I'm just back from the workshop group. They fit leg prostheses, and want one range of left legs that their technicians can put together from stock for four levels of amputation: below the knee, through the knee, above the knee and through the hip. They'd take about 2,000 of each a year. Only the socket is shaped to the wearer, from a scan.

- Wearers: up to 125 kg below and through the knee, 150 kg above it, 100 kg through the hip. Structural tests to ISO 10328, hip to ISO 15032.
- Must fit their stock: tubes of 30 and 34 mm, and pyramids 17 mm across on a dome of 24 mm radius, held by four M8 set screws.
- Foot size 26, shoes with a 10 mm heel. Knee level with the sound one, 480 to 495 mm above the floor.
- One of each together: 16 kg at most.
- Below the knee: 0.8 bar of vacuum in the socket with nothing to charge, and at least 6 mm of give and 10 degrees of twist each way.
- Through the knee: no battery. The thigh keeps its full length, yet mustn't stick out in sitting. The knee folds 140 degrees and gives about 10 at heel strike.
- Above the knee and through the hip: the knee sets its own resistance at every step, holds 150 N m up to 70 degrees and 120 N m at 80, bends 110 degrees and runs 40 hours a charge. No cables outside. Seated, the wearer can turn the lower leg aside; it locks again by itself.
- Hip: bends 110 degrees; stride adjustable while worn.
- From -10 to 40 °C, rain and sweat.

Cost aim without socket: 700 euros below the knee, rising to 3,000 through the hip.

We have our usual machine shop, sheet and spring shop, moulding and printing, with foundries, forges, platers and electronics houses outside. We do no carbon lay-up and no titanium.

The designer's answer:

The heaviest wearer sets the loads. 150 kg is 1,470 N, and at toe-off it stands on the ball of the foot, 130 mm ahead of the ankle: 190 N m. The cost aim says share what can be shared, so all four legs get one foot and one pyramid joint, the three knees share a few pins, and both electronic knees get the same cylinder and board.

**A foot without carbon**

A hinged ankle on rubber is cheap, but it wears and returns little. I prefer a leaf spring. Carbon is out, so it is spring steel. A 3 mm leaf, 48 mm wide, can't carry the toe alone: 1,470 N x 110 mm / 72 mm³ = 2,250 MPa. At 6 mm it would see 560 MPa, but be eight times as stiff. So the leaf stays at 3 mm and winds onto an aluminium keel above it, which adds a curvature of 1/360 mm at most: 206,000 x 1.5 / 360 = 860 MPa. The keel takes all further load. The leaf is cut flat by laser, rolled, then hardened.

The foot's pyramid is one piece with its riser, in stainless 420. It comes 12, 50 or 59 mm high, and the lowest has no stem. The hollow stem, 27 mm outside and 22 inside, sees 190,000 / 1,081 = 176 MPa.

**A vacuum from walking**

For the below-knee leg, an electric pump needs charging. The wearer's weight is free: a shaft sinks 8 mm on a TPU rod at each step, and an annular piston on it draws air from the socket. The stroke sweeps π(20² - 12.5²) x 8 = 6.1 ml. About 0.7 ml stays behind, so the ideal vacuum is 0.9 bar. Three studs in curved TPU buffers allow 15 degrees of twist each way.

**A knee under a full-length thigh**

A single axis close behind the shin's own would have little to keep it straight without a battery. A linkage can carry its centre of rotation far above itself. Two front links of 116 mm and two rear links of 49 mm put the straight knee's centre of rotation 107 mm above the upper front pivot and 19 mm behind it. Load down the shin's axis passes 22 mm ahead of that centre and keeps the knee straight. In sitting the links have swung the shin up and back, and its front stands about 47 mm beyond the upper front pivot. The rear links end on a rocker that presses a TPU block at heel strike, which gives 15 degrees. A 16 mm damper with two needle valves controls the swing. Its rod passes between the rear links, so each of those turns on its own trunnion.

Head and lower body are forged in 7075, because their pin seats are loaded at every step. The rocker is an investment casting in 42CrMo4.

**Holding 150 N m on a small cell**

A friction brake of 25 mm radius would need 150 / (0.025 x 0.3) = 20 kN of clamping force. A motor would have to carry the wearer from the battery. A hydraulic cylinder only needs its valves turned. With a 20 mm bore and a relief valve at 250 bar, the rod takes 25 x 314 = 7.85 kN. At 70 degrees the lever is 21.9 mm in the above-knee leg and 21.4 mm in the hip leg, or 172 and 168 N m; at 80 degrees it is 18.4 and 16.8 mm, or 144 and 132 N m. A 16 mm bore would give only 110 at 70 degrees. The lever passes dead centre at 117 and 109 degrees, beyond sitting.

Flexion and extension each have a rotary spool on a 10 mm gear motor rated at 0.035 N m. With 20 bar above it, the extension spool presses on its PTFE washer with 57 N, and friction takes 57 x 0.1 x 2 mm = 0.011 N m; its O-ring's drag comes on top. At 900 degrees a second, the 50 degrees from shut to open take 0.06 s. A sprung accumulator takes the rod's oil, about 10 mm of its 12.5 mm travel. The rest is for warm oil, and 2 mm above the piston are for cold oil.

The cell sits in the hollow knee axle, where there is room for a 14500 size. Over 40 hours 1 Ah gives 25 mA, of which the electronics take 20.

The frame is hollow and curved. Milled from solid, most of the block would become chips, and the cost aim rules that out. It is sand cast in A356 with a core and 3.5 mm walls. Axle and pivot get pressed-in inserts, the tube a pressed-in sleeve. The heads are milled from 7075, with two needle bearings each.

Above each of these knees sits a turntable. A sprung button stands in a notch in its rim. Pressed 4.5 mm, it frees the leg to turn; when the notch comes round again it snaps home. A clamped swivel would be simpler, but wouldn't lock by itself.

**A hip on the front of a socket**

A plain hinge keeps the thigh in one plane. I tilt the lower hinge 17.5 degrees and skew it 17, so the thigh turns as it swings, and guide it with a rear link and a U-shaped front frame on two spherical bearings. The whole hangs on the socket's 45 degree wall. A 16 mm piston in the body brakes it: 100 bar x 151 mm² = 1.5 kN, at 13 mm about 20 N m. A 5 mm pin joins its rod to a slotted finger on the rear link. At 4 mm the pin would see about 1,050 MPa; at 5 mm it sees 1,050 x (4/5)³ = 540. Beside the pin's hole the 8 mm rod keeps 13 mm², for 1,500 / 13 = 115 MPa. Two needle valves open to the rear, where a screwdriver reaches them on the wearer. The body is a 7075 forging; links and frame are investment castings.

**Sockets and small parts**

Every socket shell is a single piece, so tooling is wasted on it. I print them in PA12 powder, mostly 4 to 6 mm thick, and line two with moulded silicone. PA12 is softer than carbon, so the through-knee frame stays closed behind the thigh and thickens there to 9 mm.

Adapters, pins, rods and pistons are turned. Adapters that must be slim are 42CrMo4; the two ankle adapters for 34 mm tube are 7075, to save mass. Small covers are moulded ABS with 1 degree of draft on their deeper faces.

**Leads, assembly, service**

The gauge lead rises inside the shin tube, the valve leads run inside the frame with slack, and cell and gauges end in plugs that a finger reaches. Only the below-knee leg shows a line, its vacuum hose. Dampers are built, filled and bled first, then linkages pinned, then each leg joined from the socket down. The technician cuts tubes to length, aligns at the pyramids and locks the set screws. The foot shell snaps over the leaf, and the sole is bonded in last.

**What holds and what must be proved**

- Fit: met, with 30 and 34 mm tubes and a pyramid 17 mm across on a dome of 24 mm radius, under four M8 screws. Heel: met, 9 mm above the ball; tilting the ankle's pyramid takes up the last one. Foot size: met, 260 mm long; with toes 5 mm shorter it would miss by as much. Knee height: met above the knee and through the hip, at 492 and 484 mm. The linkage's upper front pivot is drawn at 481, but the socket's floor is at 551, so a full-length thigh puts that knee 70 mm too low: missed; the change it needs stands under the through-knee leg.
- Mass: I estimate 12.9 kg. Steel and thick PA12 could bring it to about 14.3, still under 16; to be weighed.
- Give and twist: there is room for 8 mm and 15 degrees; whether the TPU yields that far under each wearer is to be tested. Vacuum: 0.9 bar ideal against 0.8; to be tested with real valves.
- Through-knee leg: no battery and 173 degrees of folding, met. The rocker has room for 15 degrees of give; the block's stiffness is to be tested, and so is the knee's reach in sitting, beside the sound one. As drawn, the shin's front stands 70 + 47 = 117 mm beyond the thigh's end, so it sticks out: missed. Receiver and anchor take only 46 mm of the 70, so flattening them isn't enough: a thin plate in the socket's floor, bolted straight to the linkage's head, must replace them and the pyramid there. How far the knee then still sits too low and sticks out has to be worked out.
- Braking: met at 70 and 80 degrees in both knees, as long as the relief valve opens no lower than 230 bar. Near dead centre, in kneeling, the brake has hardly any lever, and the wearer can drop the last stretch. So the handbook tells the wearer to kneel with the weight on the sound leg and a hand on something firm, and the technician practises it with each wearer at the fitting. The hazard stays open: the workshop group must say whether that will do, or the last stretch needs a buffer.
- Knee bend: met, 135 and 125 degrees. Hip: met, 130. Stride adjustment, self-locking and no cables outside: met. Resistance set at every step: the valves take 0.06 s, but their control program isn't shown and has to be written.
- 40 hours: to be tested, since the motors have only 5 mA on average. A worn or cold cell of 0.8 Ah leaves them nothing, so the electronics must draw less.
- Temperature: the accumulator has the travel; to be tested, as are rain and sweat. The hip's open ball joints are plain bearing steel, which rusts; they must be stainless.
- ISO 10328: to be tested, with stronger tubes. Its static loads are about three times the weight: 3 x 1,226 N x 130 mm / 1,331 mm³ = 359 MPa in the 30 mm tube, and 6061 yields at 276. Tubes in 7075 are the way out. Watch the through-knee frame, which may move 7 mm under 200 N at its collar; its wall may have to grow.
- ISO 15032: missed by the hip body's fin, where I expect up to 260 MPa at the rim of its bore. Repeated at each step, 260 MPa leaves 7075 no reserve, and a broken fin means a fall: its rim must be thicker, and how much fits inside the U-shaped frame has to be worked out. The model below doesn't have the thicker rim yet, and that holds up the release. The rest of the hip is to be tested; watch the 5 mm pin of its damper, at about 540 MPa.
- Cost: not costed. Shared feet and cylinders, cast frames and the steel leaf serve it.

design.py (build123d, millimetres) builds the pieces and their assembly, and ends with product, the parts list, where each made piece names the folder of its shop programs. Its other words: bodies: what moves as one, the first standing still; joins: how the copies of a body hold; joints: a tree, each at 0 in the pose drawn; stops: copies that meet at the end of a range; loops: pins that close a linkage; springs: their two ends; cables: drawn only; order: each copy with the way it comes from, and how far; show: about six seconds of the product at work; stands: false if it is held, hung or bolted down; mounted: what a wall, door or bench holds; bends: pressed aside as the other moves; carries: the load of its use; yearly: how many are made in a year; spec: the ratings, loads, sizes and flows of such a product; drives: what moves each axis; tolerances: datums, sizes and fits that matter, by piece. Part 1 of 5:

FILE: design.py
"""Four modular left-leg prostheses: A below the knee, B through the knee, C above the knee, D through the hip.

Each leg has a frame of its own: Z up the shin tube, -Y forward, +X outward.
Turned profiles are (radius, z), with a third number where an arc of that radius leads to the point.
"""

from collections import defaultdict, namedtuple
from functools import cache
from math import acos, atan2, cos, degrees, exp, hypot, pi, radians, sin, sqrt, tan

from build123d import *


X, Y, Z = Vector(1, 0, 0), Vector(0, 1, 0), Vector(0, 0, 1)
SIDE, FRONT, PLAN = Plane.YZ, Plane.XZ, Plane.XY
# A hole from its mouth into the metal. how: drill, flat (flat floor), ream, tap or lead (a 60 degree cone that eases a seal in). sink: diameter of its 90 degree mouth.
Bore = namedtuple("Bore", "at along d depth how through sink pitch", defaults=("drill", False, 0, 0))
Thread = namedtuple("Thread", "male d pitch start end")  # on the Z axis of a turned piece
COARSE = {3: 0.5, 4: 0.7, 5: 0.8, 6: 1, 8: 1.25, 10: 1.5, 12: 1.75, 16: 2}
M6_CLEAR = 6.6  # ISO 273
TAP_RUNOUT, DRILL_POINT = 2, 118  # pitches drilled beyond a blind thread; degrees
REAM_STOCK, REAM_RUNOUT, BORED_FROM = 0.2, 0.55, 8  # on diameter; drilled beyond a blind seat; larger blind seats are bored
PRESS, RUN, BOND = 0.02, 0.05, 0.06  # interference, running clearance and glue gap, on diameter
CUP_PRESS, EXPANSION = 0.03, 0.08  # by which a bearing's seat is smaller than its ring, and an expander plug grows as it is set
PRELOAD = 0.6  # by which an elastomer spring is longer than its room
SEAL_DEPTH, SLIDING_DEPTH, SEAL_W = 1.2, 1.3, 2  # grooves that squeeze 1.5 mm O-rings by a fifth, and those that slide by an eighth
SIDES = (1, -1)
MOULD_DRAFT = 1

# ---- Where the legs stand: x, y, turn toward the left
STANCE = {"A": (-583, 30, 26), "B": (-228, 20, 26), "C": (197, -10, 32), "D": (546, -70, 41)}
TURN = {leg: place[2] for leg, place in STANCE.items()}

# ---- Foot shell, size 26 left
SHELL_TOP, ANKLE_RIM, SHELL_PLAY, CORE_DRAFT = 97, 5, 0.2, 1
# instep y, z; heel or sole y, z; inner x, outer x; fullness above, below; widest line as a share from the sole
FOOT_ROWS = [
    (-49, 97, 50, 97, -32, 31, 2.3, 2.3, 0.5),
    (-53, 89, 51, 74, -33, 32, 2.3, 2.3, 0.5),
    (-58, 82, 57, 50, -34, 33, 2.3, 2.4, 0.45),
    (-63, 77, 60, 27, -35, 35, 2.2, 2.7, 0.4),
    (-67, 73, 48, 12, -36, 36, 2.2, 3.2, 0.35),
    (-71, 69, 22, 9, -37, 38, 2.2, 3.8, 0.3),
    (-78, 64, -15, 11, -38, 41, 2.2, 4.0, 0.3),
    (-90, 56, -55, 7, -40, 43, 2.2, 4.0, 0.3),
    (-108, 46, -95, 1, -42, 44, 2.2, 4.0, 0.3),
    (-128, 37, -124, 0, -44, 44, 2.3, 3.6, 0.4),
    (-147, 30, -146, 2, -43, 41, 2.5, 3.2, 0.45),
    (-164, 24, -164, 6, -39, 29, 2.6, 3.0, 0.5),
    (-176, 19, -176, 10, -30, 13, 2.2, 2.2, 0.5),
]
TOE_ROOM = (17, -20)  # the room in which the forefoot spring bends rises from its tip: degrees, rear end
# x, tip y, width, height, length
TOES = [(-28, -200, 28, 23, 77), (-5.5, -198, 22, 20, 73), (10, -192, 21.5, 19, 67), (23, -182, 20, 18, 59), (34, -169, 18.5, 17, 51)]
TOE_LIFT = 4
# share of the length from the tip, of the width, of the height at the top, and of the height underneath
TOE_ROWS = [(0, 0.2, 0.55, 0.35), (0.03, 0.62, 0.76, 0.17), (0.09, 0.9, 0.92, 0.07), (0.2, 1, 1, 0.04), (0.42, 0.96, 1.1, 0.1),
            (0.7, 0.92, 1.2, 0.18), (0.9, 0.66, 1.12, 0.32), (1, 0.3, 0.9, 0.55)]
NAIL = (0.3, 0.14, 0.87, 14)  # half its width, its distance from the tip, its height, all as shares of the toe's; slope

# ---- Sockets. Rows: z, left, right, near, far, fullness, square to the row of legs
SOCKET_WALL, INNER_WALL, NEST_PLAY, RIM_BEAD, BEAD_INSET = {"A": 5, "B": 4, "C": 6}, 2.3, 0.3, 6, 0.5


def drawn_in(rows, extras, low, high):
    """Rows whose four sides are drawn in below one height, and less and less up to another."""
    return [(z, *(v + way * extra * min(1, max(0, (high - z) / (high - low))) for v, extra, way in zip(sides, extras, SIDES * 2)), full) for z, *sides, full in rows]


SOCKET_A = [(319, -19, 23, -21, 21, 2), (323, -25, 30, -28, 28, 2), (332, -31, 38, -35, 35, 2.1), (351, -37, 45, -41, 41, 2.1),
            (389, -39, 52, -45, 45, 2.1), (433, -41, 56, -48, 48, 2.1), (468, -46, 60, -52, 52, 2.1), (498, -56, 64, -58, 56, 2.2),
            (527, -58, 63, -57, 56, 2.2), (552, -55, 58, -51, 53, 2.2), (585, -48, 50, -45, 48, 2.2)]
WINGS_A = [(-75, 475), (-56, 479), (-49, 497), (-43, 525), (-28, 560), (-4, 578), (21, 567), (38, 541), (49, 515), (60, 503), (80, 500)]  # y, z
WING_SLOPE_A = (571, 9)  # height on the axis, fall toward the outside
SOCKET_B = [(503, -30, 30, -35, 25, 2), (511, -46, 45, -52, 32, 2), (526, -57, 54, -62, 37, 2.1), (549, -62, 58, -65, 38, 2.1),
            (581, -59, 57, -65, 39, 2.1), (610, -55, 60, -65, 42, 2.1), (645, -49, 68, -67, 46, 2.1), (683, -46, 78, -71, 51, 2.1),
            (727, -49, 90, -78, 55, 2.1), (770, -54, 101, -85, 56, 2.1), (805, -57, 107, -89, 57, 2.1), (843, -58, 111, -91, 58, 2.1),
            (866, -63, 116, -95, 59, 2.1), (884, -71, 121, -98, 60, 2.1), (902, -75, 127, -103, 61, 2.1), (922, -78, 135, -109, 63, 2.1)]
SPINE_B, SPINE_B_TAPER = (5, 0, 2, 5), (680, 843)  # added to the frame's wall on the left, right, near and far side; it runs out between these heights
ROOM_B = drawn_in(SOCKET_B, SPINE_B, *SPINE_B_TAPER)
FRAME_EDGE_B = [(-90, 833), (-55, 840), (30, 854), (111, 862), (150, 864)]  # across the row, z
BRIM_EDGE_B = [(-100, 866), (-64, 878), (0, 896), (70, 907), (105, 908), (150, 902)]  # through the middle of the rolled rim
WINDOW_B = [(135, 803), (95, 802), (68, 797), (46, 783), (23, 754), (5, 717), (-6, 670), (-3, 627), (9, 590), (26, 564), (44, 545), (60, 539), (90, 541)]  # x, z
WINDOW_B_BACK = [(-200, 535, 0), (6, 535, 55), (6, 806, 50), (-200, 806, 0)]  # behind it the frame is closed, round more than half of the thigh, since PA12 is softer than carbon: depth, z, radius
LINK_ROOM_B = ((21.8, 29.2), 14, 522)  # for the front links of the folded knee: between x, behind y, below z
BOSS_B = (-24, 816, 36)  # a boss of the inner socket stands in a round window of the frame, and holds it there: across the row, z, diameter
# The inner socket swells to a pane that fills the whole side window and catches under its upper edge, 130 mm long; the leg hangs on that and on the boss
INNER_WALL_B, PANE_HOLLOW_B = 2.2, {581: 1, 610: 2, 645: 2.4, 683: 2.4, 727: 2.4, 770: 1.6}  # between its ends the pane sinks back: by the row's height
PANE_B = [(z, *(v + way * PANE_HOLLOW_B.get(z, 0) for v, way in zip(sides, SIDES * 2)), full) for z, *sides, full in SOCKET_B]
KEY_WAY_B = (9.5, 10)  # for the key of each set screw: width, and degrees to each side
SOCKET_C = [(600, -17, 37, -21, 32, 2), (607, -28, 50, -31, 45, 2), (627, -47, 59, -44, 58, 2.1), (650, -53, 67, -52, 64, 2.1),
            (676, -51, 76, -56, 67, 2.1), (714, -48, 88, -60, 70, 2.1), (757, -46, 102, -65, 74, 2.1), (794, -45, 111, -69, 77, 2.1),
            (818, -46, 113, -71, 79, 2.1), (832, -56, 113, -71, 79, 2.1), (848, -65, 113, -71, 79, 2.1), (866, -62, 113, -71, 79, 2.1), (890, -56, 112, -71, 79, 2.1),
            (920, -52, 109, -70, 78, 2.1), (950, -50, 105, -69, 77, 2.1)]
FRAME_EDGE_C = [(-80, 796), (-45, 813), (-21, 827), (10, 842), (47, 857), (69, 872), (79, 895), (85, 912), (94, 917), (101, 905), (105, 887), (109, 878), (115, 872), (125, 866)]
BRIM_EDGE_C = [(-90, 832), (-60, 850), (-46, 860), (-10, 871), (13, 893), (39, 920), (61, 935), (84, 940), (101, 931), (130, 897)]
WINDOW_C = [(-22, 672), (10, 665), (40, 663), (57, 670), (66, 687), (74, 724), (78, 755), (73, 778), (60, 788), (37, 789), (7, 781), (-23, 764), (-29, 718)]
REAR_WINDOW_C = (60, 10, 730, 92, 106)  # bearing from the outer side; middle, height of the middle, width, height
VALVE_C, SILICONE_GRIP = ((-49, 4, 637), 28, 20, 32), 0.8  # seat, dip of its axis, bore, boss; by which inner socket B is tight in its round window
VALVE_FACE, VALVE_SEAT, VALVE_FLAT, VALVE_FLANGE, VALVE_SQUEEZE = 4, -11, 80, (28, 1.5), 0.4  # the valve's flange and nut clamp the inner socket on a flat in the frame
# In each window of frame C the inner socket swells to a barb that catches under the window's upper edge, and the leg hangs on the two
PANE_SINK, PANE_PLAY, PANE_RAMP = 1.3, 0.2, (714, 757)  # under the frame's skin; round the barb; the heights between which it swells
PANE_C = drawn_in(SOCKET_C, [SOCKET_WALL["C"]] * 4, *PANE_RAMP)
# The pelvic socket is the outer half of a shell round the whole pelvis. Rows in its leg's frame: z, outer x, front, rear, fullness
MIDLINE = -85
PELVIS = [(z, 2 * MIDLINE - x, x, *rest) for z, x, *rest in (
    (836, 48, 36, 156, 2.4), (839, 62, 20, 170, 2.45), (847, 72, 5, 181, 2.55), (861, 80, -7, 190, 2.6), (886, 89, -19, 198, 2.7), (923, 92, -26, 203, 2.7),
    (971, 93, -28, 204, 2.7), (1000, 91, -26, 202, 2.7), (1022, 87, -22, 198, 2.7), (1044, 81, -18, 194, 2.7), (1066, 83, -18, 196, 2.7), (1086, 87, -20, 199, 2.7))]
CREST_GROOVE = (1002, 0.27, 16, 17, 41)  # over the hip bone: height on the thigh's axis, rise across the row, depth, half width, bearing from the front
HIP_BULGE, HIP_SCOOP = (932, 20, 34, 8), (918, 872, 44, 24)  # over the joint: level, half height, half width, rise; beside it: from z, to z, half width, depth
PELVIS_EDGE = [(-80, 1072), (-30, 1070), (10, 1065), (70, 1061), (180, 1062)]
PELVIS_FRONT = [(830, 60), (836, 8), (847, -16), (861, -27), (886, -38), (923, -45), (971, -46), (1022, -40), (1048, -39), (1100, -37)]  # its front edge: z, across the row
PELVIS_REAR = [(-65, 800, 0), (-65, 880, 40), (-125, 925, 30), (-125, 1120, 0), (-300, 1120, 0), (-300, 800, 0)]  # the way for the sound leg: x, z, radius
PELVIS_WALL, PELVIS_FLOOR, LINER_WALL, LINER_PLAY, LINER_END = 6, 10, 6, 0.15, -70
LINER_FLAP = [(170, 1040, 0), (170, 1064, 0), (116, 1080, 0), (113, 1066, 0), (113, 1040, 0)]  # across the row, z
SEAT_PAD, LINER_RIVET = (52, (-32, 62), 8), ((90.5, 57, 981), 3, 6, 10)  # over the hip's anchor: width, ends, corner; seat, shank, head, length
# Two belts run from the rear edge round the sound hip to buckles at the front edge. Unworn, they are drawn tight across the opening
STRAP_W, STRAP_T, STRAP_HOLE, STRAP_END, STRAP_INSERT, STRAP_WASHER = 25, 2, 4.2, 11, (5, 7), (4.3, 12, 1)
STRAP_LEVELS = {"Lower": (975, -7, 208), "Upper": (1046, -5, 198)}  # height; the faces that carry the buckle's tab and the belt
TAB_START, TAB_FLATS, TAB_BEND, TAB_ROOM, BELT_START, BELT_BEND, BELT_TAIL, STRAP_TURN = -4, (22, 30, 3, 16), 8, 5.6, -96, 12, 160, 60
BUCKLE_BAR, BUCKLE_PITCH, BUCKLE_RAIL, LOOP_CLOSE = 4, 20, 3, 42  # a tab's loop closes at this angle, and is sewn shut
VACUUM_PORT_A = ((4, 41, 352), 6)  # seat, bore

# ---- Modular pyramid joint: 17 mm pyramid with 14 degree faces on an R24 dome, four M8 set screws
STUD_D, STUD_PITCH, STUD_L = 20, 1, 8  # the M20x1 stud of a tube socket; it takes 110 N m, more than the tube's clamp can pass
STUD = [(9.3, -STUD_L), (STUD_D / 2, -STUD_L + 0.7), (STUD_D / 2, -2), (9.2, -2), (9.2, 0)]
STUD_THREAD = Thread(True, STUD_D, STUD_PITCH, -STUD_L, -2)
DOME_R, DOME_CENTRE, DOME_TOP, DOME_RIM = 24, -13, 8, 19
PYRAMID_TOP, PYRAMID_NECK, PYRAMID_ANGLE, PYRAMID_ROOT, PYRAMID_CORNER, SCREW_LEVEL = 18, 12, 14, 2.2, 10.2, 14
SEAT_R, RECEIVER_BORE, RECEIVER_DEPTH, SET_SCREW_L = 16, 14, 15, 14  # the joint tilts 7 degrees each way
KEY_HEX, KEY_BORE = 10, 9.9  # for the key that tightens a stud; drilled before the broach
# On a knee a pyramid's spigot is pressed in, bonded and clocked by a cross pin, whose hole is reamed through both. On a socket it turns until an M10 screw locks it, with 45 N m
SPIGOT_D, SPIGOT_L, SPIGOT_PRESS, CROSS_PIN, SWIVEL_L, SWIVEL_SCREW, SWIVEL_RIM = 18, 10, 0.04, (5, 36), 12, (10, 25), 21


def dome(r):
    """Height of the dome at a radius."""
    return DOME_CENTRE + sqrt(DOME_R**2 - r**2)


def stud_hole(at, along):
    return Bore(at, along, STUD_D, STUD_L + 1, "tap", pitch=STUD_PITCH)


def spigot(d, length):
    return [(d / 2 - 0.5, -length), (d / 2, 0.5 - length), (d / 2, 0)]


def seal_groove(r, root, z, width=SEAL_W):
    return [(r, z - width / 2), (root, z - width / 2), (root, z + width / 2), (r, z + width / 2)]


def spigot_seat(at):
    return Bore(at, -Z, SPIGOT_D, SPIGOT_L + 0.5, "ream", sink=SPIGOT_D + 1)


def cross_pin_seats(at, along, outer):
    return [Bore(Vector(at) - Z * SPIGOT_L / 2 + along * s * outer, -along * s, CROSS_PIN[0] - PRESS, outer - SPIGOT_D / 2 + 0.5, "ream", True) for s in SIDES]


SEAT = dome(SEAT_R)  # from a pyramid's shoulder to the face of its receiver
PYRAMID_R = sqrt(DOME_R**2 - (DOME_TOP - DOME_CENTRE) ** 2)
PYRAMID_HEAD = [(PYRAMID_R, DOME_TOP, DOME_R), (PYRAMID_CORNER, DOME_TOP), (PYRAMID_CORNER, PYRAMID_TOP - 0.7), (PYRAMID_CORNER - 0.7, PYRAMID_TOP), (0, PYRAMID_TOP)]
PYRAMID = [(0, -SPIGOT_L), *spigot(SPIGOT_D + SPIGOT_PRESS, SPIGOT_L), (DOME_RIM, 0), (DOME_RIM, dome(DOME_RIM)), *PYRAMID_HEAD]
PYRAMID_HOLES = [Bore((SPIGOT_D / 2 + 0.1, 0, -SPIGOT_L / 2), -X, CROSS_PIN[0], SPIGOT_D + 0.2, "ream", True)]
SWIVEL_SEAL = -9.5  # an O-ring on the spigot keeps the socket's vacuum, also while the screw is slack
_tip, _lead, _root = spigot(SPIGOT_D - 0.1, SWIVEL_L)
SOCKET_PYRAMID = [(0, -SWIVEL_L), _tip, _lead, *seal_groove(_root[0], SPIGOT_D / 2 - SEAL_DEPTH, SWIVEL_SEAL), _root, (SWIVEL_RIM, 0), (SWIVEL_RIM, dome(DOME_RIM)),
                  (DOME_RIM, dome(DOME_RIM)), *PYRAMID_HEAD]
SOCKET_PYRAMID_HOLES = [Bore((0, 0, -SWIVEL_L), Z, SWIVEL_SCREW[0], 13.5, "tap")]
CUP = [(RECEIVER_BORE, dome(RECEIVER_BORE) - SEAT), (SEAT_R, 0, -DOME_R)]
BULGE = [(18.3, 0), (21, 11), (21, 13)]
_tip = PYRAMID_NECK / 2 + (SCREW_LEVEL - DOME_TOP) * tan(radians(PYRAMID_ANGLE))
# tip and outward direction of each set screw, in a receiver
SET_SCREWS = [(way * _tip + Z * (SCREW_LEVEL - SEAT), way * cos(radians(PYRAMID_ANGLE)) - Z * sin(radians(PYRAMID_ANGLE))) for way in (X, Y, -X, -Y)]


def set_screw_holes(length=13):
    return [Bore(tip + out * length, -out, 8, length - 4.5, "tap", True) for tip, out in SET_SCREWS]


# ---- Tubes and adapters: 30 and 34 mm tube
TUBE_WALL, TUBE_STOP = 2.4, 17
SLEEVE_R, SLIT, SLIT_L = 17, 2, 20


def tube_adapter(outside, tube):
    length = outside[-1][1]
    return [*outside, (tube / 2 + 0.5, length), (tube / 2, length - 0.5), (tube / 2, TUBE_STOP), (12.5, TUBE_STOP), (12.5, RECEIVER_DEPTH),
            (RECEIVER_BORE, RECEIVER_DEPTH), *CUP]


TUBE_ADAPTER = tube_adapter([*BULGE, (17.3, 21), (17.3, 51.5), (16.8, 52)], 30 + BOND)
CLAMP_ADAPTER_L = 41
CLAMP_ADAPTER = tube_adapter([*BULGE, (18, 19), (18, 26), (SLEEVE_R, 26), (SLEEVE_R, CLAMP_ADAPTER_L)], 30)
ANKLE_ADAPTER_C = tube_adapter([(18.3, 0), (20.5, 9), (20.5, 13), (23, 14.5), (23, 33), (21.5, 35), (19.5, 36), (19.5, 49), (19, 49), (19, 57.5), (18.5, 58)], 34 + BOND)
ANKLE_ADAPTER_D = tube_adapter([*BULGE, (19.5, 17), (19.5, 39.5), (19, 40)], 34 + BOND)
DOUBLE_L = 43
DOUBLE_ADAPTER = [*BULGE, (17, 18), (17, DOUBLE_L - 18), *((r, DOUBLE_L - z) for r, z in BULGE[::-1]), (SEAT_R, DOUBLE_L),
                  (RECEIVER_BORE, DOUBLE_L - CUP[0][1], -DOME_R), *CUP]
DOUBLE_HOLES = set_screw_holes() + [h._replace(at=Vector(h.at.X, h.at.Y, DOUBLE_L - h.at.Z), along=Vector(h.along.X, h.along.Y, -h.along.Z)) for h in set_screw_holes()]
RECEIVER_L = 20
SOCKET_RECEIVER = [*BULGE, (21, RECEIVER_L), *((r, RECEIVER_L - z) for r, z in spigot(SPIGOT_D - 0.1, SWIVEL_L)[::-1]), (SWIVEL_SCREW[0] / 2, RECEIVER_L + SWIVEL_L),
                   (SWIVEL_SCREW[0] / 2, RECEIVER_DEPTH), (RECEIVER_BORE, RECEIVER_DEPTH), *CUP]
RECEIVER_THREADS = [Thread(False, SWIVEL_SCREW[0], COARSE[SWIVEL_SCREW[0]], RECEIVER_L + SWIVEL_L, RECEIVER_DEPTH)]
SOCKET_L, SOCKET_STOP, PUMP_SOCKET_R = 35, 4, 16.7  # the plain sleeve on the pump, into which leg A's tube is bonded
_bore = (30 + BOND) / 2
PUMP_SOCKET = [(KEY_BORE / 2, -STUD_L), *STUD, (PUMP_SOCKET_R, 0), (PUMP_SOCKET_R, SOCKET_L - 0.5), (PUMP_SOCKET_R - 0.5, SOCKET_L), (_bore + 0.5, SOCKET_L), (_bore, SOCKET_L - 0.5),
               (_bore, SOCKET_STOP), (KEY_BORE / 2, SOCKET_STOP)]
SHIN_SOCKET_L, SHIN_SOCKET_STOP = 72, 24
SHIN_SOCKET = [(KEY_BORE / 2, -STUD_L), *STUD, (19.5, 0), (19.5, 33), (SLEEVE_R, 33), (SLEEVE_R, SHIN_SOCKET_L), (15.5, SHIN_SOCKET_L), (15, SHIN_SOCKET_L - 0.5),
               (15, SHIN_SOCKET_STOP), (12.5, SHIN_SOCKET_STOP), (12.5, SOCKET_STOP), (KEY_BORE / 2, SOCKET_STOP)]
Band = namedtuple("Band", "bore d height levels")
BAND_30, BAND_34, LUG_W, LUG_AXIS, LUG_END = Band(34, 38, 14, (7,)), Band(38, 43, 36, (9, 27)), 16, 4, 8.5


def band_holes(band):
    y = band.d / 2 + LUG_AXIS
    return [h for z in band.levels for h in (Bore((LUG_W / 2, y, z), -X, 5.5, LUG_W / 2, "flat"), Bore((0, y, z), -X, 5, LUG_W / 2, "tap", True))]


ANCHOR_D, ANCHOR_H, ANCHOR_PLATE = 28, 26, (46, 12, 7)  # its square plate: width, corner, thickness; bedded in resin and drawn down on 19 mm of the socket's floor
ANCHOR_HOLES = [Bore((0, 0, 0), Z, SPIGOT_D, SWIVEL_L + 0.5, "ream", sink=SPIGOT_D + 1),
                Bore((0, 0, ANCHOR_H), -Z, 10.5, ANCHOR_H - SWIVEL_L, through=True, sink=2.24 * SWIVEL_SCREW[0])]

# ---- Inside the foot
LEAF_W, LEAF_LEVEL, LEAF_T, LEAF_TIP, LEAF_REAR, LEAF_CORNER = 48, 24, 3, -158, 46, 14  # the forefoot spring
LEAF = [(LEAF_REAR, LEAF_LEVEL, 0), (-28, LEAF_LEVEL, 40), (-110, 7, 120), (LEAF_TIP, 11, 0)]  # its underside, corners (y, z, radius)
# As the wearer rolls over the foot, the leaf winds onto the keel above it. That adds a curvature of 1 / KEEL_ROLL at most, or 860 MPa in the hardened leaf, and the keel takes all further load
KEEL_LEVEL, KEEL_T, KEEL_ROOT, KEEL_REACH, KEEL_ROLL, KEEL_SHOULDER, KEEL_NOSE = LEAF_LEVEL + LEAF_T, 11, -20, 96, 360, -30, (28, 3, 6)  # the nose: width, thickness, corner
KEEL_TOP = KEEL_LEVEL + KEEL_T
PAD, PAD_Y = (34, 32, 8, 12), 24  # the heel cushion: width, length, thickness, corner
BOLT_X, BOLT_ROOM, BASE_R, BASE_H, RISER_R, RISER_ROOT, RISER_BORE, RISER_ROOF = 17, (-6, 20, 6.5), 23, 6, 13.5, 5.5, 22, 7  # room in the sole for the bolts' heads: from, to, depth
KEEL_HOLES = [Bore((s * BOLT_X, 0, KEEL_TOP), -Z, M6_CLEAR, KEEL_T + LEAF_T, through=True) for s in SIDES]
ADAPTER_H = {"A": 50, "B": 59, "C": 59, "D": 12}
RISER_BRIM = 1.5  # round the dome, in the mouth of the shell


def foot_adapter(height):
    """Flange, hollow stem and pyramid in one piece; the lowest has no stem."""
    roof, rim = height - RISER_ROOF, height - 1
    stem = [(BASE_R, BASE_H), (DOME_RIM, BASE_H), (RISER_R, BASE_H + RISER_ROOT, -RISER_ROOT), (RISER_R, rim - RISER_ROOT), (DOME_RIM, rim, -RISER_ROOT),
            (BASE_R, rim), (BASE_R, rim + RISER_BRIM)]
    block = [(BASE_R, rim), (BASE_R - 1, height), (DOME_RIM, height)]
    return [(0, roof + RISER_BORE / 2 / tan(radians(DRILL_POINT / 2))), (RISER_BORE / 2, roof), (RISER_BORE / 2, 0), (BASE_R, 0), *(stem if height > ADAPTER_H["D"] else block),
            (DOME_RIM, height + dome(DOME_RIM)), *((r, z + height, *arc) for r, z, *arc in PYRAMID_HEAD)]


def foot_adapter_holes(height):
    through = height > ADAPTER_H["D"]
    return [Bore((s * BOLT_X, 0, 0), Z, 6, BASE_H + (RISER_ROOT - 1 if through else 1.5), "tap", through) for s in SIDES]


ANKLE = {leg: KEEL_TOP + height + SEAT for leg, height in ADAPTER_H.items()}  # face of the lowest receiver

# ---- Vacuum pump of leg A, from the face of its receiver
PUMP_R, PUMP_SEAM, PUMP_BASE_TOP, PUMP_CEILING, PUMP_TOP, PUMP_RING_TOP, PUMP_SHAFT_TOP = 23.5, 44, 52, 70, 91, 104, 102
PUMP_STROKE, PUMP_TWIST, ADJUSTER_TOP, PUMP_ROD_D, PUMP_ROD_TOP, STUD_CIRCLE = 8, 15, 28, 14, 88, 15.5
LOWER_BUSH, UPPER_BUSH, UPPER_BUSH_Z = (20, 22, 12), (25, 28, 12), 81  # bore, outside, length
STUD_BEARINGS, TWIST_STUD, TWIST_STUD_TOP, POLYMER_PRESS = (0, 120, 240), (5, 28), PUMP_CEILING - 0.5, 0.08
BUFFER_W, BUFFER_SPAN, BUFFER_L, BUFFER_SQUEEZE = 7, 43, 23, 0.2  # each greased stud slides in a curved buffer, one side of which the full twist shortens by a third: its width, degrees to each side, length
BUFFER_HOLES = [Bore((STUD_CIRCLE, 0, BUFFER_L), -Z, TWIST_STUD[0] + 0.1, BUFFER_L, through=True)]
PUMP_BASE = [(23, 0), (PUMP_R, 0.5), (PUMP_R, PUMP_SEAM - 0.5), (23, PUMP_SEAM), (20.7, PUMP_SEAM), (20.7, 46), (21.5, 46), (21.5, PUMP_BASE_TOP - 0.7),
             (20.8, PUMP_BASE_TOP), (11.3, PUMP_BASE_TOP), (11, PUMP_BASE_TOP - 0.3), (11, 40), (10.5, 40), (10.5, 27), (8, 27), (8, RECEIVER_DEPTH),
             (RECEIVER_BORE, RECEIVER_DEPTH), *CUP]
PUMP_BASE_THREADS = [Thread(True, 43, 1, PUMP_BASE_TOP, 46), Thread(False, 16, 2, RECEIVER_DEPTH, 27)]
PUMP_BASE_HOLES = set_screw_holes(18)
PUMP_HOUSING = [(23, PUMP_SEAM), (PUMP_R, PUMP_SEAM + 0.5), (PUMP_R, PUMP_TOP - 0.5), (23, PUMP_TOP), (20.2, PUMP_TOP), (20.2, 93), (21, 93), (21, 98.3), (20.3, 99),
                (17.5, 99), (17.5, 93), (14.3, 93), (14, 92.7), (14, 78.5), (12.6, 78.5), (12.6, PUMP_CEILING), (20, PUMP_CEILING), (20, 53.5), (20.5, 53),
                (21.7, 53), (21.7, 51), (21.5, 51), (21.5, PUMP_SEAM)]
PUMP_HOUSING_THREADS = [Thread(False, 43, 1, PUMP_SEAM, 51), Thread(True, 42, 1, 99, 93)]
PUMP_PORTS = [Vector(sin(radians(a)), cos(radians(a)), 0) for a in (-42, -10)]  # intake, exhaust
PORT_LEVEL = 67.2
PUMP_HOUSING_HOLES = [Bore(way * PUMP_R + Z * PORT_LEVEL, -way, 5, 3.8, "tap", True) for way in PUMP_PORTS]
PUMP_VENT = Bore((0, PUMP_R, PUMP_BASE_TOP), -Y, 1.5, 2, through=True)  # of the room under the piston
PUMP_RING = [(22.5, PUMP_TOP), (23, PUMP_TOP + 0.5), (23, 101), (20, PUMP_RING_TOP), (17.3, PUMP_RING_TOP), (17.3, 101), (21.2, 101), (21.2, 99), (21, 99), (21, PUMP_TOP)]
PUMP_RING_THREADS = [Thread(False, 42, 1, PUMP_TOP, 99)]
PISTON_LEVEL, PUMP_SEAL_LEVEL = 60.5, 62.7
PUMP_SHAFT = [(8, 37), (9.5, 37), (9.975, 37.5), (9.975, PISTON_LEVEL), (19.95, PISTON_LEVEL), (19.95, 61.7), (18.8, 61.7), (18.8, 63.7), (19.95, 63.7), (19.95, 65),
              (19, 66), (19, PUMP_CEILING), (12.475, PUMP_CEILING), (12.475, PUMP_SHAFT_TOP - 0.2), (12.275, PUMP_SHAFT_TOP), (10, PUMP_SHAFT_TOP), (10, 93),
              (9.5, 93), (9.5, 91), (0, 91), (0, PUMP_ROD_TOP), (8, PUMP_ROD_TOP)]
PUMP_SHAFT_THREADS = [Thread(False, STUD_D, STUD_PITCH, PUMP_SHAFT_TOP, 93)]
PUMP_SHAFT_HOLES = [Bore(X.rotate(Axis.Z, a) * STUD_CIRCLE + Z * PISTON_LEVEL, Z, TWIST_STUD[0] - PRESS, PUMP_CEILING - PISTON_LEVEL, "ream", True) for a in STUD_BEARINGS]

# ---- Pivots: 8 mm hardened pins in flanged bushes, with M5 countersunk end screws
PIN_D, LEAD_IN, END_SCREW_HEAD, PIN_SHORT = 7.97, 0.4, 11.2, 1.8  # ground to f7; a pin ends this far inside the face that its screw lies in
PIN_SEAT = PIN_D - PRESS
PIN_SINK, PIN_EDGE, PIN_THREAD, PIN_HOLE = 7.6, 0.2, 9, 10.6  # each end: countersink, chamfer, M5 thread and its drilling
BUSH, END_PLAY = (8, 10, 5.5, 15, 1), 0.15  # bore, outside, length, flange, room for the flange; play in that room
BUSH_SEAT, BUSH_BORE, LONG_BUSH_L = BUSH[1], 8.02, 9.5  # ISO 3547 bushes in H7 seats, and their bore as fitted
STUB_COLLAR, STUB_DRAW, STUB_BUSH_L = (13, BUSH[4] - END_PLAY), 0.3, 4  # diameter, thickness; room for its screw to draw
EYE_R, EYE_T, EYE_SHANK, EYE_SLOT = 7.5, 12, 15, 12.3


def pin(length):
    r = PIN_D / 2
    half = [(2.5, PIN_SINK / 2 - 2.5), (PIN_SINK / 2, 0), (r, PIN_EDGE)]
    if length < 2 * PIN_HOLE:
        return [(2.5, 0), *half[1:], *((a, length - z) for a, z in half[::-1])]
    blind = [(0, PIN_HOLE + 2.1 / tan(radians(DRILL_POINT / 2))), (2.1, PIN_HOLE), (2.1, PIN_THREAD), (2.5, PIN_THREAD)]
    return [*blind, *half, *((a, length - z) for a, z in [*blind, *half][::-1])]


def stub_pin(length, shoulder):
    """A short pin whose end screw draws its collar against the link that carries it."""
    (d, thick), r, (*inner, tip, sink, bore) = STUB_COLLAR, PIN_D / 2, pin(length)
    return [*inner, (r, shoulder - thick), (d / 2, shoulder - thick), (d / 2, shoulder), (r, shoulder), tip, sink, bore]


def pin_threads(length):
    return [Thread(False, 5, 0.8, length, 0)] if length < 2 * PIN_HOLE else [Thread(False, 5, 0.8, 0, PIN_THREAD), Thread(False, 5, 0.8, length, length - PIN_THREAD)]


def pin_seats(y, z, outer, inner=0, sunk=0):
    """Reamed and countersunk seats for both ends of a pin."""
    return [Bore((s * outer, y, z), -X * s, PIN_SEAT, outer - inner, "ream", True, END_SCREW_HEAD + 2 * sunk) for s in SIDES]


def bush_seats(y, z, outer, inner=0):
    return [Bore((s * outer, y, z), -X * s, BUSH_SEAT, outer - inner, "ream", True, BUSH[1] + 0.6) for s in SIDES]


ROD_D, ROD_STUD = {16: 8, 20: 10}, 6  # by the cylinder's bore
ROD_EYE_HOLES = [Bore((EYE_T / 2, 0, 0), -X, BUSH_SEAT, EYE_T, "ream", True, BUSH[1] + 0.6),
                 Bore((0, 0, -EYE_SHANK), Z, 6, ROD_STUD + 1, "tap", pitch=COARSE[6])]  # blind, so that the bush lies on a whole seat


def rod(length, d):
    end = [(0, -ROD_STUD), (2.3, -ROD_STUD), (3, 0.7 - ROD_STUD), (3, -1.5), (2.3, -1.5), (2.3, 0), (d / 2 - 0.4, 0), (d / 2, 0.7)]
    return [*end, *((r, length - z) for r, z in end[::-1])]


def rod_threads(length):
    return [Thread(True, 6, 1, -ROD_STUD, -1.5), Thread(True, 6, 1, length + ROD_STUD, length + 1.5)]


PISTON_H, BACK_UP_T = 8, 1
PISTON_GROOVE = {16: SEAL_W, 20: SEAL_W + 2 * BACK_UP_T}  # by the bore; the O-ring that holds the wearer up lies between two back-up rings
GLAND_FLANGE, GLAND_NECK, GLAND_L = 2.3, 2.4, 8
SEAL_LEAD = 0.6  # depth of the cone that leads a piston's seal into its bore
PISTON_THREADS = [Thread(False, 6, 1, PISTON_H, 0)]


def piston(bore):
    r, inner = (bore - RUN) / 2, PISTON_THREADS[0].d / 2
    return [(inner, 0), (r - 0.4, 0), (r, 0.4), *seal_groove(r, bore / 2 - SLIDING_DEPTH, PISTON_H / 2, PISTON_GROOVE[bore]), (r, PISTON_H - 0.4), (r - 0.4, PISTON_H), (inner, PISTON_H)]


def plug_end(bore):
    """The threaded end and seal neck of a gland, under its flange."""
    r = bore / 2 + 1
    return [(r - 0.7, -GLAND_L), (r, 0.7 - GLAND_L), (r, -GLAND_NECK), (r + 0.5 - SEAL_DEPTH, -GLAND_NECK), (r + 0.5 - SEAL_DEPTH, 0)]


def gland(bore):
    r, root, rim = (ROD_D[bore] + RUN) / 2, ROD_D[bore] / 2 + SLIDING_DEPTH, bore / 2 + 2.5
    return [(r, -GLAND_L), *plug_end(bore), (rim, 0), (rim, GLAND_FLANGE - 0.5), (rim - 0.5, GLAND_FLANGE), (r, GLAND_FLANGE), (r, -1), (root, -1),
            (root, -1 - SEAL_W), (r, -1 - SEAL_W)]


def plug_threads(bore):
    return [Thread(True, bore + 2, 1, -GLAND_L, -GLAND_NECK)]


def spanner_holes(bore):
    return [Bore((s * (bore / 2 - 0.5), 0, GLAND_FLANGE), -Z, 2, 1.2) for s in SIDES]


def cylinder_mouth(top, bore, floor, relief):
    """A bore under a gland. It is 1 mm wider down to the relief, so that the piston's seal passes the ports untouched."""
    at = (0, 0, top)
    return [Bore(at, -Z, bore, top - floor, "ream"), Bore(at, -Z, bore + 2, GLAND_L + 0.5, "tap", pitch=1), Bore(at, -Z, bore + 1, top - relief, "flat"),
            Bore(at, -Z, bore + 3, GLAND_NECK, "flat", sink=bore + 3.8), Bore((0, 0, relief), -Z, bore, SEAL_LEAD, "lead")]


OIL_PLUG, CHECK_VALVE, RELIEF_VALVE = (3, 2.5), (4, 5), (5, 6)  # expander plugs and cartridge valves: diameter, length

# ---- Knee B, from its upper front pivot: (y, z) of the five pivots
KNEE_B_AT = (0, 3, 481)
PIVOT_A, PIVOT_B, PIVOT_C, PIVOT_D, PIVOT_E = (0, 0), (24, -19), (-20, -114), (26, -68), (-4, -104)
DAMPER_EYE = (16.5, 0)  # on the head. The damper's lever is 18 mm on the straight knee, 11 at 60 degrees and 7 at 90; it passes dead centre at 135
KNEE_B_SEAT, KNEE_B_BOTTOM, KNEE_B_FLOOR, SHIN_Y = 17, -125, -112.5, -KNEE_B_AT[1]
ROCKER_X, REAR_LINK_X, FRONT_LINK_X = (11.5, 16), (17, 21.5), (23, 28)  # inner and outer faces
BOSS_X = FRONT_LINK_X[0] - BUSH[4]
KNEE_B_SWING, ROCKER_SWING = 134.6, 22  # at the front links, which folds the knee 173 degrees; at the rocker, which yields 15
# Outlines that wrap round circles (y, z, radius; a negative radius is a hollow)
HEAD_B = [(-19.5, 7.5, 9.5), (-13, -1, 12.5), (-6, -5, 8.5), (6.5, -19, -6), (*PIVOT_B, 7), (*DAMPER_EYE, 7), (14, 13, 4)]
HEAD_B_BOWL = [(z, -x, x, -y, y, full) for z, x, y, full in (  # its front: z, half width, reach, fullness
    (-15, 17, 8, 2.2), (-12, 21, 13.5, 2.2), (-6, 24.5, 20, 2.2), (1, 27.5, 25, 2.4), (9, 29.5, 27.5, 2.8), (18, 30, 28, 2.9))]
HEAD_B_BACK = (-6, 40, -30, 30)  # where its sides are flat: from and to y, from and to z
WING = [(-40, 9, 0), (-40, -40, 0), (50, -40, 0), (50, 25, 0), (-5.5, 25, 0), (-5.5, 9, 1)]  # what is cut away beside the front links
HEAD_B_WAIST = [(10, -40, 0), (45, -40, 0), (45, 6.5, 0), (10, 6.5, 6)]
HEAD_B_SLOT = [(8.2, 10.4), (13, 14)]  # for the damper's rod: depth and top of its two steps
BUMPER, BUMPER_B_Y = (5, 7, 2), -9.8
# A front link's nose meets the head once the bumper has given 0.5. The links are hardened steel, and deepest where that stop bends them
FRONT_LINK = [(0, 0, 7), (-12.4, 8.6, -1.6), (-15, 7.5, 1), (-18, 7.5, 1), (-38.5, -23, -30), (-93.5, -44, -85), (*PIVOT_C, 8), (-105, -40, 110)]
REAR_LINK_R, REAR_LINK_FLANK, REAR_LINK_RECESS = (8.5, 7.5), 200, (22, 9, 0.6)
REAR_LINK_L = hypot(PIVOT_B[0] - PIVOT_D[0], PIVOT_B[1] - PIVOT_D[1])
# The rod swings between the rear links, so each turns on a trunnion of its own, pressed into a cheek of the head and kept by an E-clip
TRUNNION_SEAT, TRUNNION_END, TRUNNION_HEAD, CLIP = 7, 8, (REAR_LINK_X[1] + RUN, 22.4), (4, 9, 0.7)  # the clip's groove, outside, thickness
CLIP_ROOM = (10, -7.5)  # the fork is wider there, and the damper's hood passes through it: half its width, and its top
CLIP_X = CLIP_ROOM[0] - CLIP[2] - 0.1
_r = (TRUNNION_SEAT + SPIGOT_PRESS) / 2
TRUNNION = [(0, TRUNNION_END), (_r - 0.3, TRUNNION_END), (_r, TRUNNION_END + 0.3), *seal_groove(_r, CLIP[0] / 2, CLIP_X + 0.4, 0.8), (_r, ROCKER_X[1]), (PIN_D / 2, ROCKER_X[1]),
            (PIN_D / 2, TRUNNION_HEAD[0]), (6, TRUNNION_HEAD[0]), (6, TRUNNION_HEAD[1] - 0.3), (5.7, TRUNNION_HEAD[1]), (0, TRUNNION_HEAD[1])]
BLOCK_B_Y, BLOCK_B_D, BLOCK_B_FOOT, BLOCK_B_TOP = 27, 14, -142, -96  # the stance block, which full yield shortens by a quarter
TAIL_B = (17, 37, BLOCK_B_FOOT - 10)  # the lower body's boss for it and its screw: front, rear, underside
ROCKER_REST = -106.5  # the rocker's nose lies on this flat of the lower body, 14 mm ahead of its pivot
ROCKER = [(-14, -86, -10), (-21, ROCKER_REST + 3, 3), (-13.7, ROCKER_REST - 3.1, -3.1), (*PIVOT_E, 8), (14, BLOCK_B_TOP - 4, -4), (31, BLOCK_B_TOP + 2, 2), (*PIVOT_D, 7.5)]
ROCKER_BRIDGE, BRIDGE_TOP = Plane(origin=(0, 18.5, BLOCK_B_TOP), x_dir=X, z_dir=Z.rotate(Axis.X, 50)), -86  # its front leans back like the damper of the folded knee
# The lower body swells from the shin socket to a lens, and closes again round the damper's foot. Rows: z, half width, front, rear, fullness
BODY_B = [(z, -x, x, *rest) for z, x, *rest in (
    (KNEE_B_BOTTOM, 19.8, -23, 17, 2), (-121, 22.5, -27.5, 20.5, 2.3), (-114, 25, -31, 23, 2.6), (-109, 24.5, -31, 22, 2.5), (-103, 20.5, -28, 15, 2.2), (-97, 14, -25.5, 4, 2))]
BODY_B_CHEEK = [(*PIVOT_C, 7.6), (-2, -113, 8), (*PIVOT_E, 8.5)]
BODY_B_SLOT = -14  # front of the room for rocker and damper
HEAD_B_HOLES = [spigot_seat((0, SHIN_Y, KNEE_B_SEAT)), *cross_pin_seats((0, SHIN_Y, KNEE_B_SEAT), X, BOSS_X), *bush_seats(*PIVOT_A, BOSS_X),
                *pin_seats(*DAMPER_EYE, ROCKER_X[1], EYE_SLOT / 2),
                *(Bore((s * ROCKER_X[1], *PIVOT_B), -X * s, TRUNNION_SEAT, ROCKER_X[1] - CLIP_ROOM[0], "ream", True, TRUNNION_SEAT + 0.5) for s in SIDES)]
ROCKER_HOLES = [*bush_seats(*PIVOT_E, ROCKER_X[1], ROCKER_X[0]), *bush_seats(*PIVOT_D, ROCKER_X[1], ROCKER_X[0])]
BODY_B_HOLES = [stud_hole((0, SHIN_Y, KNEE_B_BOTTOM), Z), *bush_seats(*PIVOT_C, BOSS_X), *pin_seats(*PIVOT_E, BOSS_X, REAR_LINK_X[0], BOSS_X - REAR_LINK_X[1]),
                *(Bore((0, BLOCK_B_Y, KNEE_B_FLOOR), -Z, d, KNEE_B_FLOOR - BLOCK_B_FOOT - lift, "flat") for d, lift in ((BLOCK_B_D + 1.5, 2.5), (BLOCK_B_D, -0.5))),
                Bore((0, BLOCK_B_Y, TAIL_B[2]), Z, 12, BLOCK_B_FOOT - TAIL_B[2], "tap", True)]
REAR_LINK_T = REAR_LINK_X[1] - REAR_LINK_X[0]
REAR_LINK_HOLES = [Bore((REAR_LINK_X[0], 0, 0), X, BUSH_SEAT, REAR_LINK_T, "ream", True, BUSH[1] + 0.6),
                   Bore((REAR_LINK_X[1], 0, -REAR_LINK_L), -X, PIN_SEAT, REAR_LINK_T, "ream", True, END_SCREW_HEAD)]


def front_link_holes(side):
    return [Bore((side * FRONT_LINK_X[1], *p), -X * side, PIN_SEAT, FRONT_LINK_X[1] - FRONT_LINK_X[0], "ream", True, END_SCREW_HEAD) for p in (PIVOT_A, PIVOT_C)]


COLLAR = [(0, 0, 23.8), (0, 22, 13)]  # plan of the blue collar
COLLAR_H, COLLAR_WALL = 41, 2.5
COLLAR_HOLES = [Bore((21, BAND_30.d / 2 + LUG_AXIS, BAND_30.levels[0] + 2), -X, 10, 15, through=True)]  # for the clamp's screw
# The damper, along its axis from its lower eye
DAMPER_L = hypot(DAMPER_EYE[0] - PIVOT_E[0], DAMPER_EYE[1] - PIVOT_E[1])
DAMPER_BORE, DAMPER_FLOOR, DAMPER_TOP, DAMPER_PISTON, DAMPER_HALF, DAMPER_WIDE, RESERVOIR_FOOT = 16, 6.5, 63.5, 44.3, 11, 15.1, 9
DAMPER_SIDE = [(0, 0, 7.5), (13, 13, 0), (13, 100, 0), (-30, 100, 0), (-30, RESERVOIR_FOOT, 0), (-13, RESERVOIR_FOOT - 3.1, -3.1)]
DAMPER_COLUMN, NEEDLE_BOSS_D = [(0, -3, 10), (0, -15, 10.5)], 13  # round the reservoir, in plan; on its outer side
# The pointed hood stands over the column and before the rod. Rows: z, half width, front, rear, fullness
DAMPER_HOOD = [(z, -x, x, *rest) for z, x, *rest in (
    (41, 16.4, -27.5, -10, 2.6), (53, 15.6, -26.3, -10, 2.6), (60, 13, -24, -10.4, 2.5), (65.5, 9.4, -21.8, -11.2, 2.4), (69, 7.6, -20.6, -11.2, 2.4), (76, 5.4, -18.3, -11.2, 2.3),
    (82, 3.3, -16, -11.3, 2.1), (85, 1, -14, -12, 2))]
# Each chamber empties into the reservoir through its own needle valve, and refills from it through a check valve; the foam makes room for the rod.
RESERVOIR_Y, RESERVOIR_D, RESERVOIR_TOP, RESERVOIR_PLUG, FOAM = -17, 11, DAMPER_TOP - 8.5, 4, (10, 32)
PORTS_B, PORT_B_D, PORT_B_X, PORT_B_MOUTH, ORIFICE_D, ORIFICE_X = (15.5, DAMPER_TOP - 10.7), 2, 7.7, 25.7, 1.2, 6.3  # flexion on the outer side, extension on the inner
PORT_B_WAYS = [Vector(s * PORT_B_X, RESERVOIR_Y).normalized() for s in SIDES]
DAMPER_HOLES = [*cylinder_mouth(DAMPER_TOP, DAMPER_BORE, DAMPER_FLOOR, PORTS_B[1] - 2.5), Bore((DAMPER_HALF, 0, 0), -X, BUSH_SEAT, 2 * DAMPER_HALF, "ream", True),
                Bore((0, RESERVOIR_Y, RESERVOIR_FOOT - 1), Z, RESERVOIR_D, RESERVOIR_PLUG + 1, "ream"),
                Bore((0, RESERVOIR_Y, RESERVOIR_FOOT), Z, RESERVOIR_D - 0.5, RESERVOIR_TOP - RESERVOIR_FOOT, "flat"),
                *(h for s, z in zip(SIDES, PORTS_B) for h in (
                    Bore((s * (DAMPER_WIDE + 2), RESERVOIR_Y, z), -X * s, 7, 2, "flat"), Bore((s * DAMPER_WIDE, RESERVOIR_Y, z), -X * s, 4, 3.1, "flat", sink=4.6),
                    Bore((s * DAMPER_WIDE, RESERVOIR_Y, z), -X * s, 3, DAMPER_WIDE - ORIFICE_X - TAP_RUNOUT * COARSE[3], "tap", pitch=COARSE[3]),
                    Bore((s * ORIFICE_X, RESERVOIR_Y, z), -X * s, ORIFICE_D, 2, through=True)))]
DAMPER_PORT_HOLES = [h for way, z in zip(PORT_B_WAYS, PORTS_B) for h in (
    Bore((0, DAMPER_HALF, z), -Y, CHECK_VALVE[0], DAMPER_HALF - RESERVOIR_Y - 3, "ream", True),
    Bore(way * (PORT_B_MOUTH + 4) + Z * z, -way, OIL_PLUG[0], OIL_PLUG[1] + 5),
    Bore(way * PORT_B_MOUTH + Z * z, -way, PORT_B_D, PORT_B_MOUTH - DAMPER_BORE / 2 + 0.3, through=True))]

# From the reservoir's axis outward; drawn one turn open, and a 15 degree cone shuts the orifice
NEEDLE_END, NEEDLE_SEAL, NEEDLE_SLOT = 16, 13.9, (1, 0.8)
NEEDLE = [(0, 5.5), (0.25, 5.5), (0.8, 7.55), (0.8, 8.3), (1.2, 8.3), (1.5, 8.6), (1.5, 11.6), (1.15, 11.6), (1.15, 12.6), (1.98, 12.6), (1.98, NEEDLE_SEAL - 0.7),
          (1.2, NEEDLE_SEAL - 0.7), (1.2, NEEDLE_SEAL + 0.7), (1.98, NEEDLE_SEAL + 0.7), (1.98, NEEDLE_END), (0, NEEDLE_END)]
NEEDLE_THREADS = [Thread(True, 3, COARSE[3], 8.3, 11.6)]
DAMPER_ROD_L = DAMPER_L - EYE_SHANK - DAMPER_PISTON - PISTON_H
# Two nested springs of opposite hand: wire, outside, active coils, free length. They give 25 N on the straight knee and 47 N at 60 degrees, at 390 to 760 MPa
ASSIST_SPRING, INNER_ASSIST_SPRING = (1.1, 15.3, 7.5, 57), (1, 12.6, 9, 54)

# ---- Microprocessor knees, from the knee axis
KNEE_LEVEL = {"C": 492, "D": 484}
# Rows: z, half width, front, rear, fullness. D goes on with the fullness of its narrow front, and where it is widest, as a share from the front;
# C with the bearing of the crease between its front and its flat flank, and how sharp that is
FRAME = {leg: [(z, -x, x, *rest) for z, x, *rest in rows] for leg, rows in {
    "D": [(-214, 22.5, -22.5, 23, 2, 2, 0.5), (-190, 25, -24.5, 32, 2.3, 2.2, 0.49), (-172, 25.7, -25, 37, 2.4, 2.2, 0.49), (-140, 25, -24.5, 44, 2.6, 2, 0.53),
          (-118, 26, -24.7, 50, 2.9, 2, 0.58), (-96, 28, -25.3, 55, 3.3, 2, 0.62), (-74, 28.5, -28, 51, 3, 2.1, 0.59), (-52, 29.5, -32.5, 46, 2.7, 2.4, 0.52),
          (-28, 31, -34.5, 41, 2.6, 2.5, 0.5), (0, 33, -36, 35, 2.6, 2.5, 0.5), (19, 32, -35, 33, 2.6, 2.6, 0.5)],
    "C": [(-263, 23.3, -23.3, 23.3, 2, 62, 0), (-228, 23.5, -23.5, 24, 2, 60, 0), (-205, 26, -26, 29, 2.2, 57, 0.3), (-185, 28.5, -29.5, 34, 2.5, 53, 0.9),
          (-144, 31, -32.5, 43, 2.7, 50, 1), (-86, 33.5, -35, 56, 2.9, 46, 1), (-51, 35, -37.5, 49, 2.9, 47, 1), (-25, 35.3, -38.5, 42, 2.9, 48, 1),
          (0, 35.5, -39.5, 38, 2.8, 48, 0.7), (12, 35.2, -39, 37, 2.6, 48, 0.3), (19, 33.8, -37.4, 35, 2.4, 48, 0)]}.items()}
FLANK_END = 96  # the bearing at which C's flank turns into its calf
FRAME_WALL, FRAME_TOP, FRAME_FLOOR, KNEE_FLEXION = 3.5, 19, -187, {"C": 135, "D": 125}
_neck = [(80, 30, 0), (6, 30, 0), (6, 19.5, 0), (19, 14, 12), (19, -10, 14), (11, -30, 16), (24, -58, 40)]
FRAME_BACK = {"C": [*_neck, (43, -82, 8), (42, -128, 8), (80, -134, 0)], "D": [*_neck, (62, -100, 0), (80, -100, 0)]}  # the opening, corners (y, z, radius)
CAP_EDGE, CAP_SEAT, CAP_PLAY, CAP_WALL = [(-50, -26), (-30, -28), (-10, -34), (10, -44), (40, -62)], (31, -34.6, 37.3, 2.4), 0.6, 2.6  # C's black cap: its lower edge; the frame under it
CAP_BOSS = [(0, 28), (18.8, 28), (18.8, 31), (11.8, 38, 7), (10.5, 38), (9.5, 37), (0, 37)]  # the round, dished side of that cap, over the axle
CAP_HOLLOW = [(0, 28), (17, 28), (16.5, 31), (12.5, 33.6), (0, 33.6)]  # inside it, over the cell's plug
FRAME_ROOM = {"D": FRAME["D"], "C": [*FRAME["C"][:6], *((z, -CAP_SEAT[0], *CAP_SEAT, 47, 0) for z in (-52, FRAME_TOP))]}  # the hollow lies one wall inside these rows
CAST_DRAFT, AXLE_BOSS, PIVOT_BOSS, PIVOT_SPOT, LUG_WINDOW = 1.5, 31, 21, 16.6, 14
KNEE_SEAT, HEAD_X, LEVER_X, HUB_R, LOWER_PIVOT = 23.5, 20, 16, 15, {"C": (-5, -177), "D": (2, -177)}
# C's pyramid stands further forward and its lever higher, so that it folds further. The rod passes dead centre at 117 degrees in C and 109 in D: beyond sitting, where the knee only kneels
PYLON_Y, LEVER = {"C": 5, "D": 10}, {"C": (24.5, 11.5), "D": (28, 10)}
NOSE_LEVEL, STOP_GAP = 13.5, 0.5  # the underside of the head's nose; it meets the frame's ledge once the bumpers have given this much
KNEE_HEAD = {leg: [(0, 0, HUB_R), (y, z, 8), (y, KNEE_SEAT - 3, 3), (-21.5, KNEE_SEAT - 2, 2), (-22.5, NOSE_LEVEL + 1, 1), (-17, NOSE_LEVEL - 3, -3)] for leg, (y, z) in LEVER.items()}
LEVER_RELIEF = {leg: [(y - 10, -30, 0), (50, -30, 0), (50, z + 10, 0), (y - 10, z + 10, 5)] for leg, (y, z) in LEVER.items()}
LEVER_SLOT = {"C": [(16.7, 21.5), (20, 30)], "D": [(20.2, 21), (24, 30)]}  # depth and top of its steps
AXLE_D, AXLE_BORE, AXLE_X, NEEDLE_BEARING, CELL = 17.99, 15, 29, (18.02, 24, 14), (14.6, 52)  # ground to h5 for HK1814 RS, as fitted; 14500 cell with protection
AXLE = [(AXLE_BORE / 2, -AXLE_X), (8.5, -AXLE_X), (AXLE_D / 2, 0.5 - AXLE_X), (AXLE_D / 2, AXLE_X - 0.5), (8.5, AXLE_X), (AXLE_BORE / 2, AXLE_X)]
CELL_RETAINER = [(4, 0), (AXLE_BORE / 2 - 0.3, 0), (AXLE_BORE / 2 + 0.04, 0.6), (AXLE_BORE / 2 + 0.04, AXLE_X - CELL[1] / 2), (4, AXLE_X - CELL[1] / 2)]
INSERT_X, INSERT_D, INSERT_FLANGE, INSERT_PRESS, BOSS_GAP = (HEAD_X + END_PLAY + RUN, AXLE_X - 1), 23, 26, 0.05, 1.3  # each insert stands a gap proud of its cast boss
_r, _bore = (INSERT_D + INSERT_PRESS) / 2, (AXLE_D - CUP_PRESS) / 2
AXLE_INSERT = [(9.3, INSERT_X[0]), (_r - 0.4, INSERT_X[0]), (_r, INSERT_X[0] + 0.4), (_r, INSERT_X[1]), (INSERT_FLANGE / 2 - 0.2, INSERT_X[1]), (INSERT_FLANGE / 2 - 0.2, AXLE_X),
               (9.3, AXLE_X), (_bore, AXLE_X - 0.3), (_bore, INSERT_X[0] + 0.3)]
PIVOT_X, PIVOT_INSERT_D = (10.1, 26, FRONT_LINK_X[1]), 14
_r, _bore = (PIVOT_INSERT_D + INSERT_PRESS) / 2, PIN_SEAT / 2
PIVOT_INSERT = [(_bore, PIVOT_X[0] + LEAD_IN), (_bore + LEAD_IN, PIVOT_X[0]), (6.5, PIVOT_X[0]), (_r, PIVOT_X[0] + 0.5), (_r, PIVOT_X[1]), (8, PIVOT_X[1]), (8, PIVOT_X[2] - 1),
                (7, PIVOT_X[2]), (END_SCREW_HEAD / 2, PIVOT_X[2]), (_bore, PIVOT_X[2] - END_SCREW_HEAD / 2 + _bore)]
AXLE_CAP, AXLE_CAP_X = [(0, 0, 15), -8, (-19, 0, 5), -8], (33.4, 36.4)
HUB_WASHER = (18.25, 32, 1.5)  # takes the side load from the head's hub to the insert, past the needle bearing's cup
HUB_X = HEAD_X - HUB_WASHER[2]
BEARING_X = HUB_X - 0.5
KNEE_HEAD_HOLES = {leg: [spigot_seat((0, y, KNEE_SEAT)), *cross_pin_seats((0, y, KNEE_SEAT), X, HEAD_X), *pin_seats(*LEVER[leg], LEVER_X, EYE_SLOT / 2),
                         *(Bore((s * HUB_X, 0, 0), -X * s, NEEDLE_BEARING[1] - CUP_PRESS, HUB_X, "ream", True, NEEDLE_BEARING[1] + 0.6) for s in SIDES)] for leg, y in PYLON_Y.items()}
KNEE_HEAD_HOLES["C"] += [Bore(seat.at, seat.along, CROSS_PIN[0] + 2, HUB_WASHER[2], "flat") for seat in KNEE_HEAD_HOLES["C"][1:3]]  # these open into the washers' seats
LEDGE = (-24, -17.6, 6)  # across the frame, under the head's nose and over the board: front, rear, bottom
LEDGE_STOCK, LEDGE_FLATS = 1.5, ((HEAD_X + 1, NOSE_LEVEL - STOP_GAP), (8, NOSE_LEVEL - BUMPER[2]))  # half width and level of the stop, and of the bumpers' seat
BOARD, BOARD_Y, BOARD_Z = (28, (-32, 25), 1.6), -25.5, -20  # width, ends, thickness
BOARD_SCREWS = [(9, -28), (-9, -28), (0, 21)]  # reached from behind
BOARD_CORNER, BOARD_HOLE, HALLS, PLUG_X = 2, 2.4, [(-10.5, 13), (-10.5, 22)], 10.4  # the two Hall sensors' readings together name one angle
PLUGS = {"charger": (PLUG_X, 6.5), "cell": (-PLUG_X, 7), "gauge": (-PLUG_X, -1.1), "flexion": (-PLUG_X, -18.2), "extension": (PLUG_X, -18.2)}  # JST SH
HOOD_FOOT, HOOD_ROOM, HOOD_WALL, HOOD_GATES = -24.8, 3.1, 1.2, [(1, 2, 11), (-1, -5.6, 10.8), (1, -22.6, -13.8), (-1, -22.6, -13.8)]  # the plugs' gates: side, from, to
MAGNET = (2, 8, 13, 176, 294)  # thickness, from x, to x, from and to angle
COVER_T, JACK_Y, JACK_D, LEAD_PLUG = 4, -28, 5, (3.5, 9)
TAPPING, BOARD_SCREW_L, POST_D = (1.8, 2.5, 4.6, 6.5), 4.5, 6.6  # ISO 7049 ST2.2: pilot, clearance, room for the head, length
# Each screw: the face that the head bears on, and the way out
COVER_SCREWS = [(Vector(s * 26.5, -9, FRAME_TOP + 2), Z) for s in SIDES]
CAP_SCREW = {"C": (Vector(-33.6, 0, -22), -X), "D": (Vector(34.9, -20.5, 0), X)}
BOARD_HEADS = [(Vector(x, BOARD_Y + BOARD[2], BOARD_Z + z), Y) for x, z in BOARD_SCREWS]
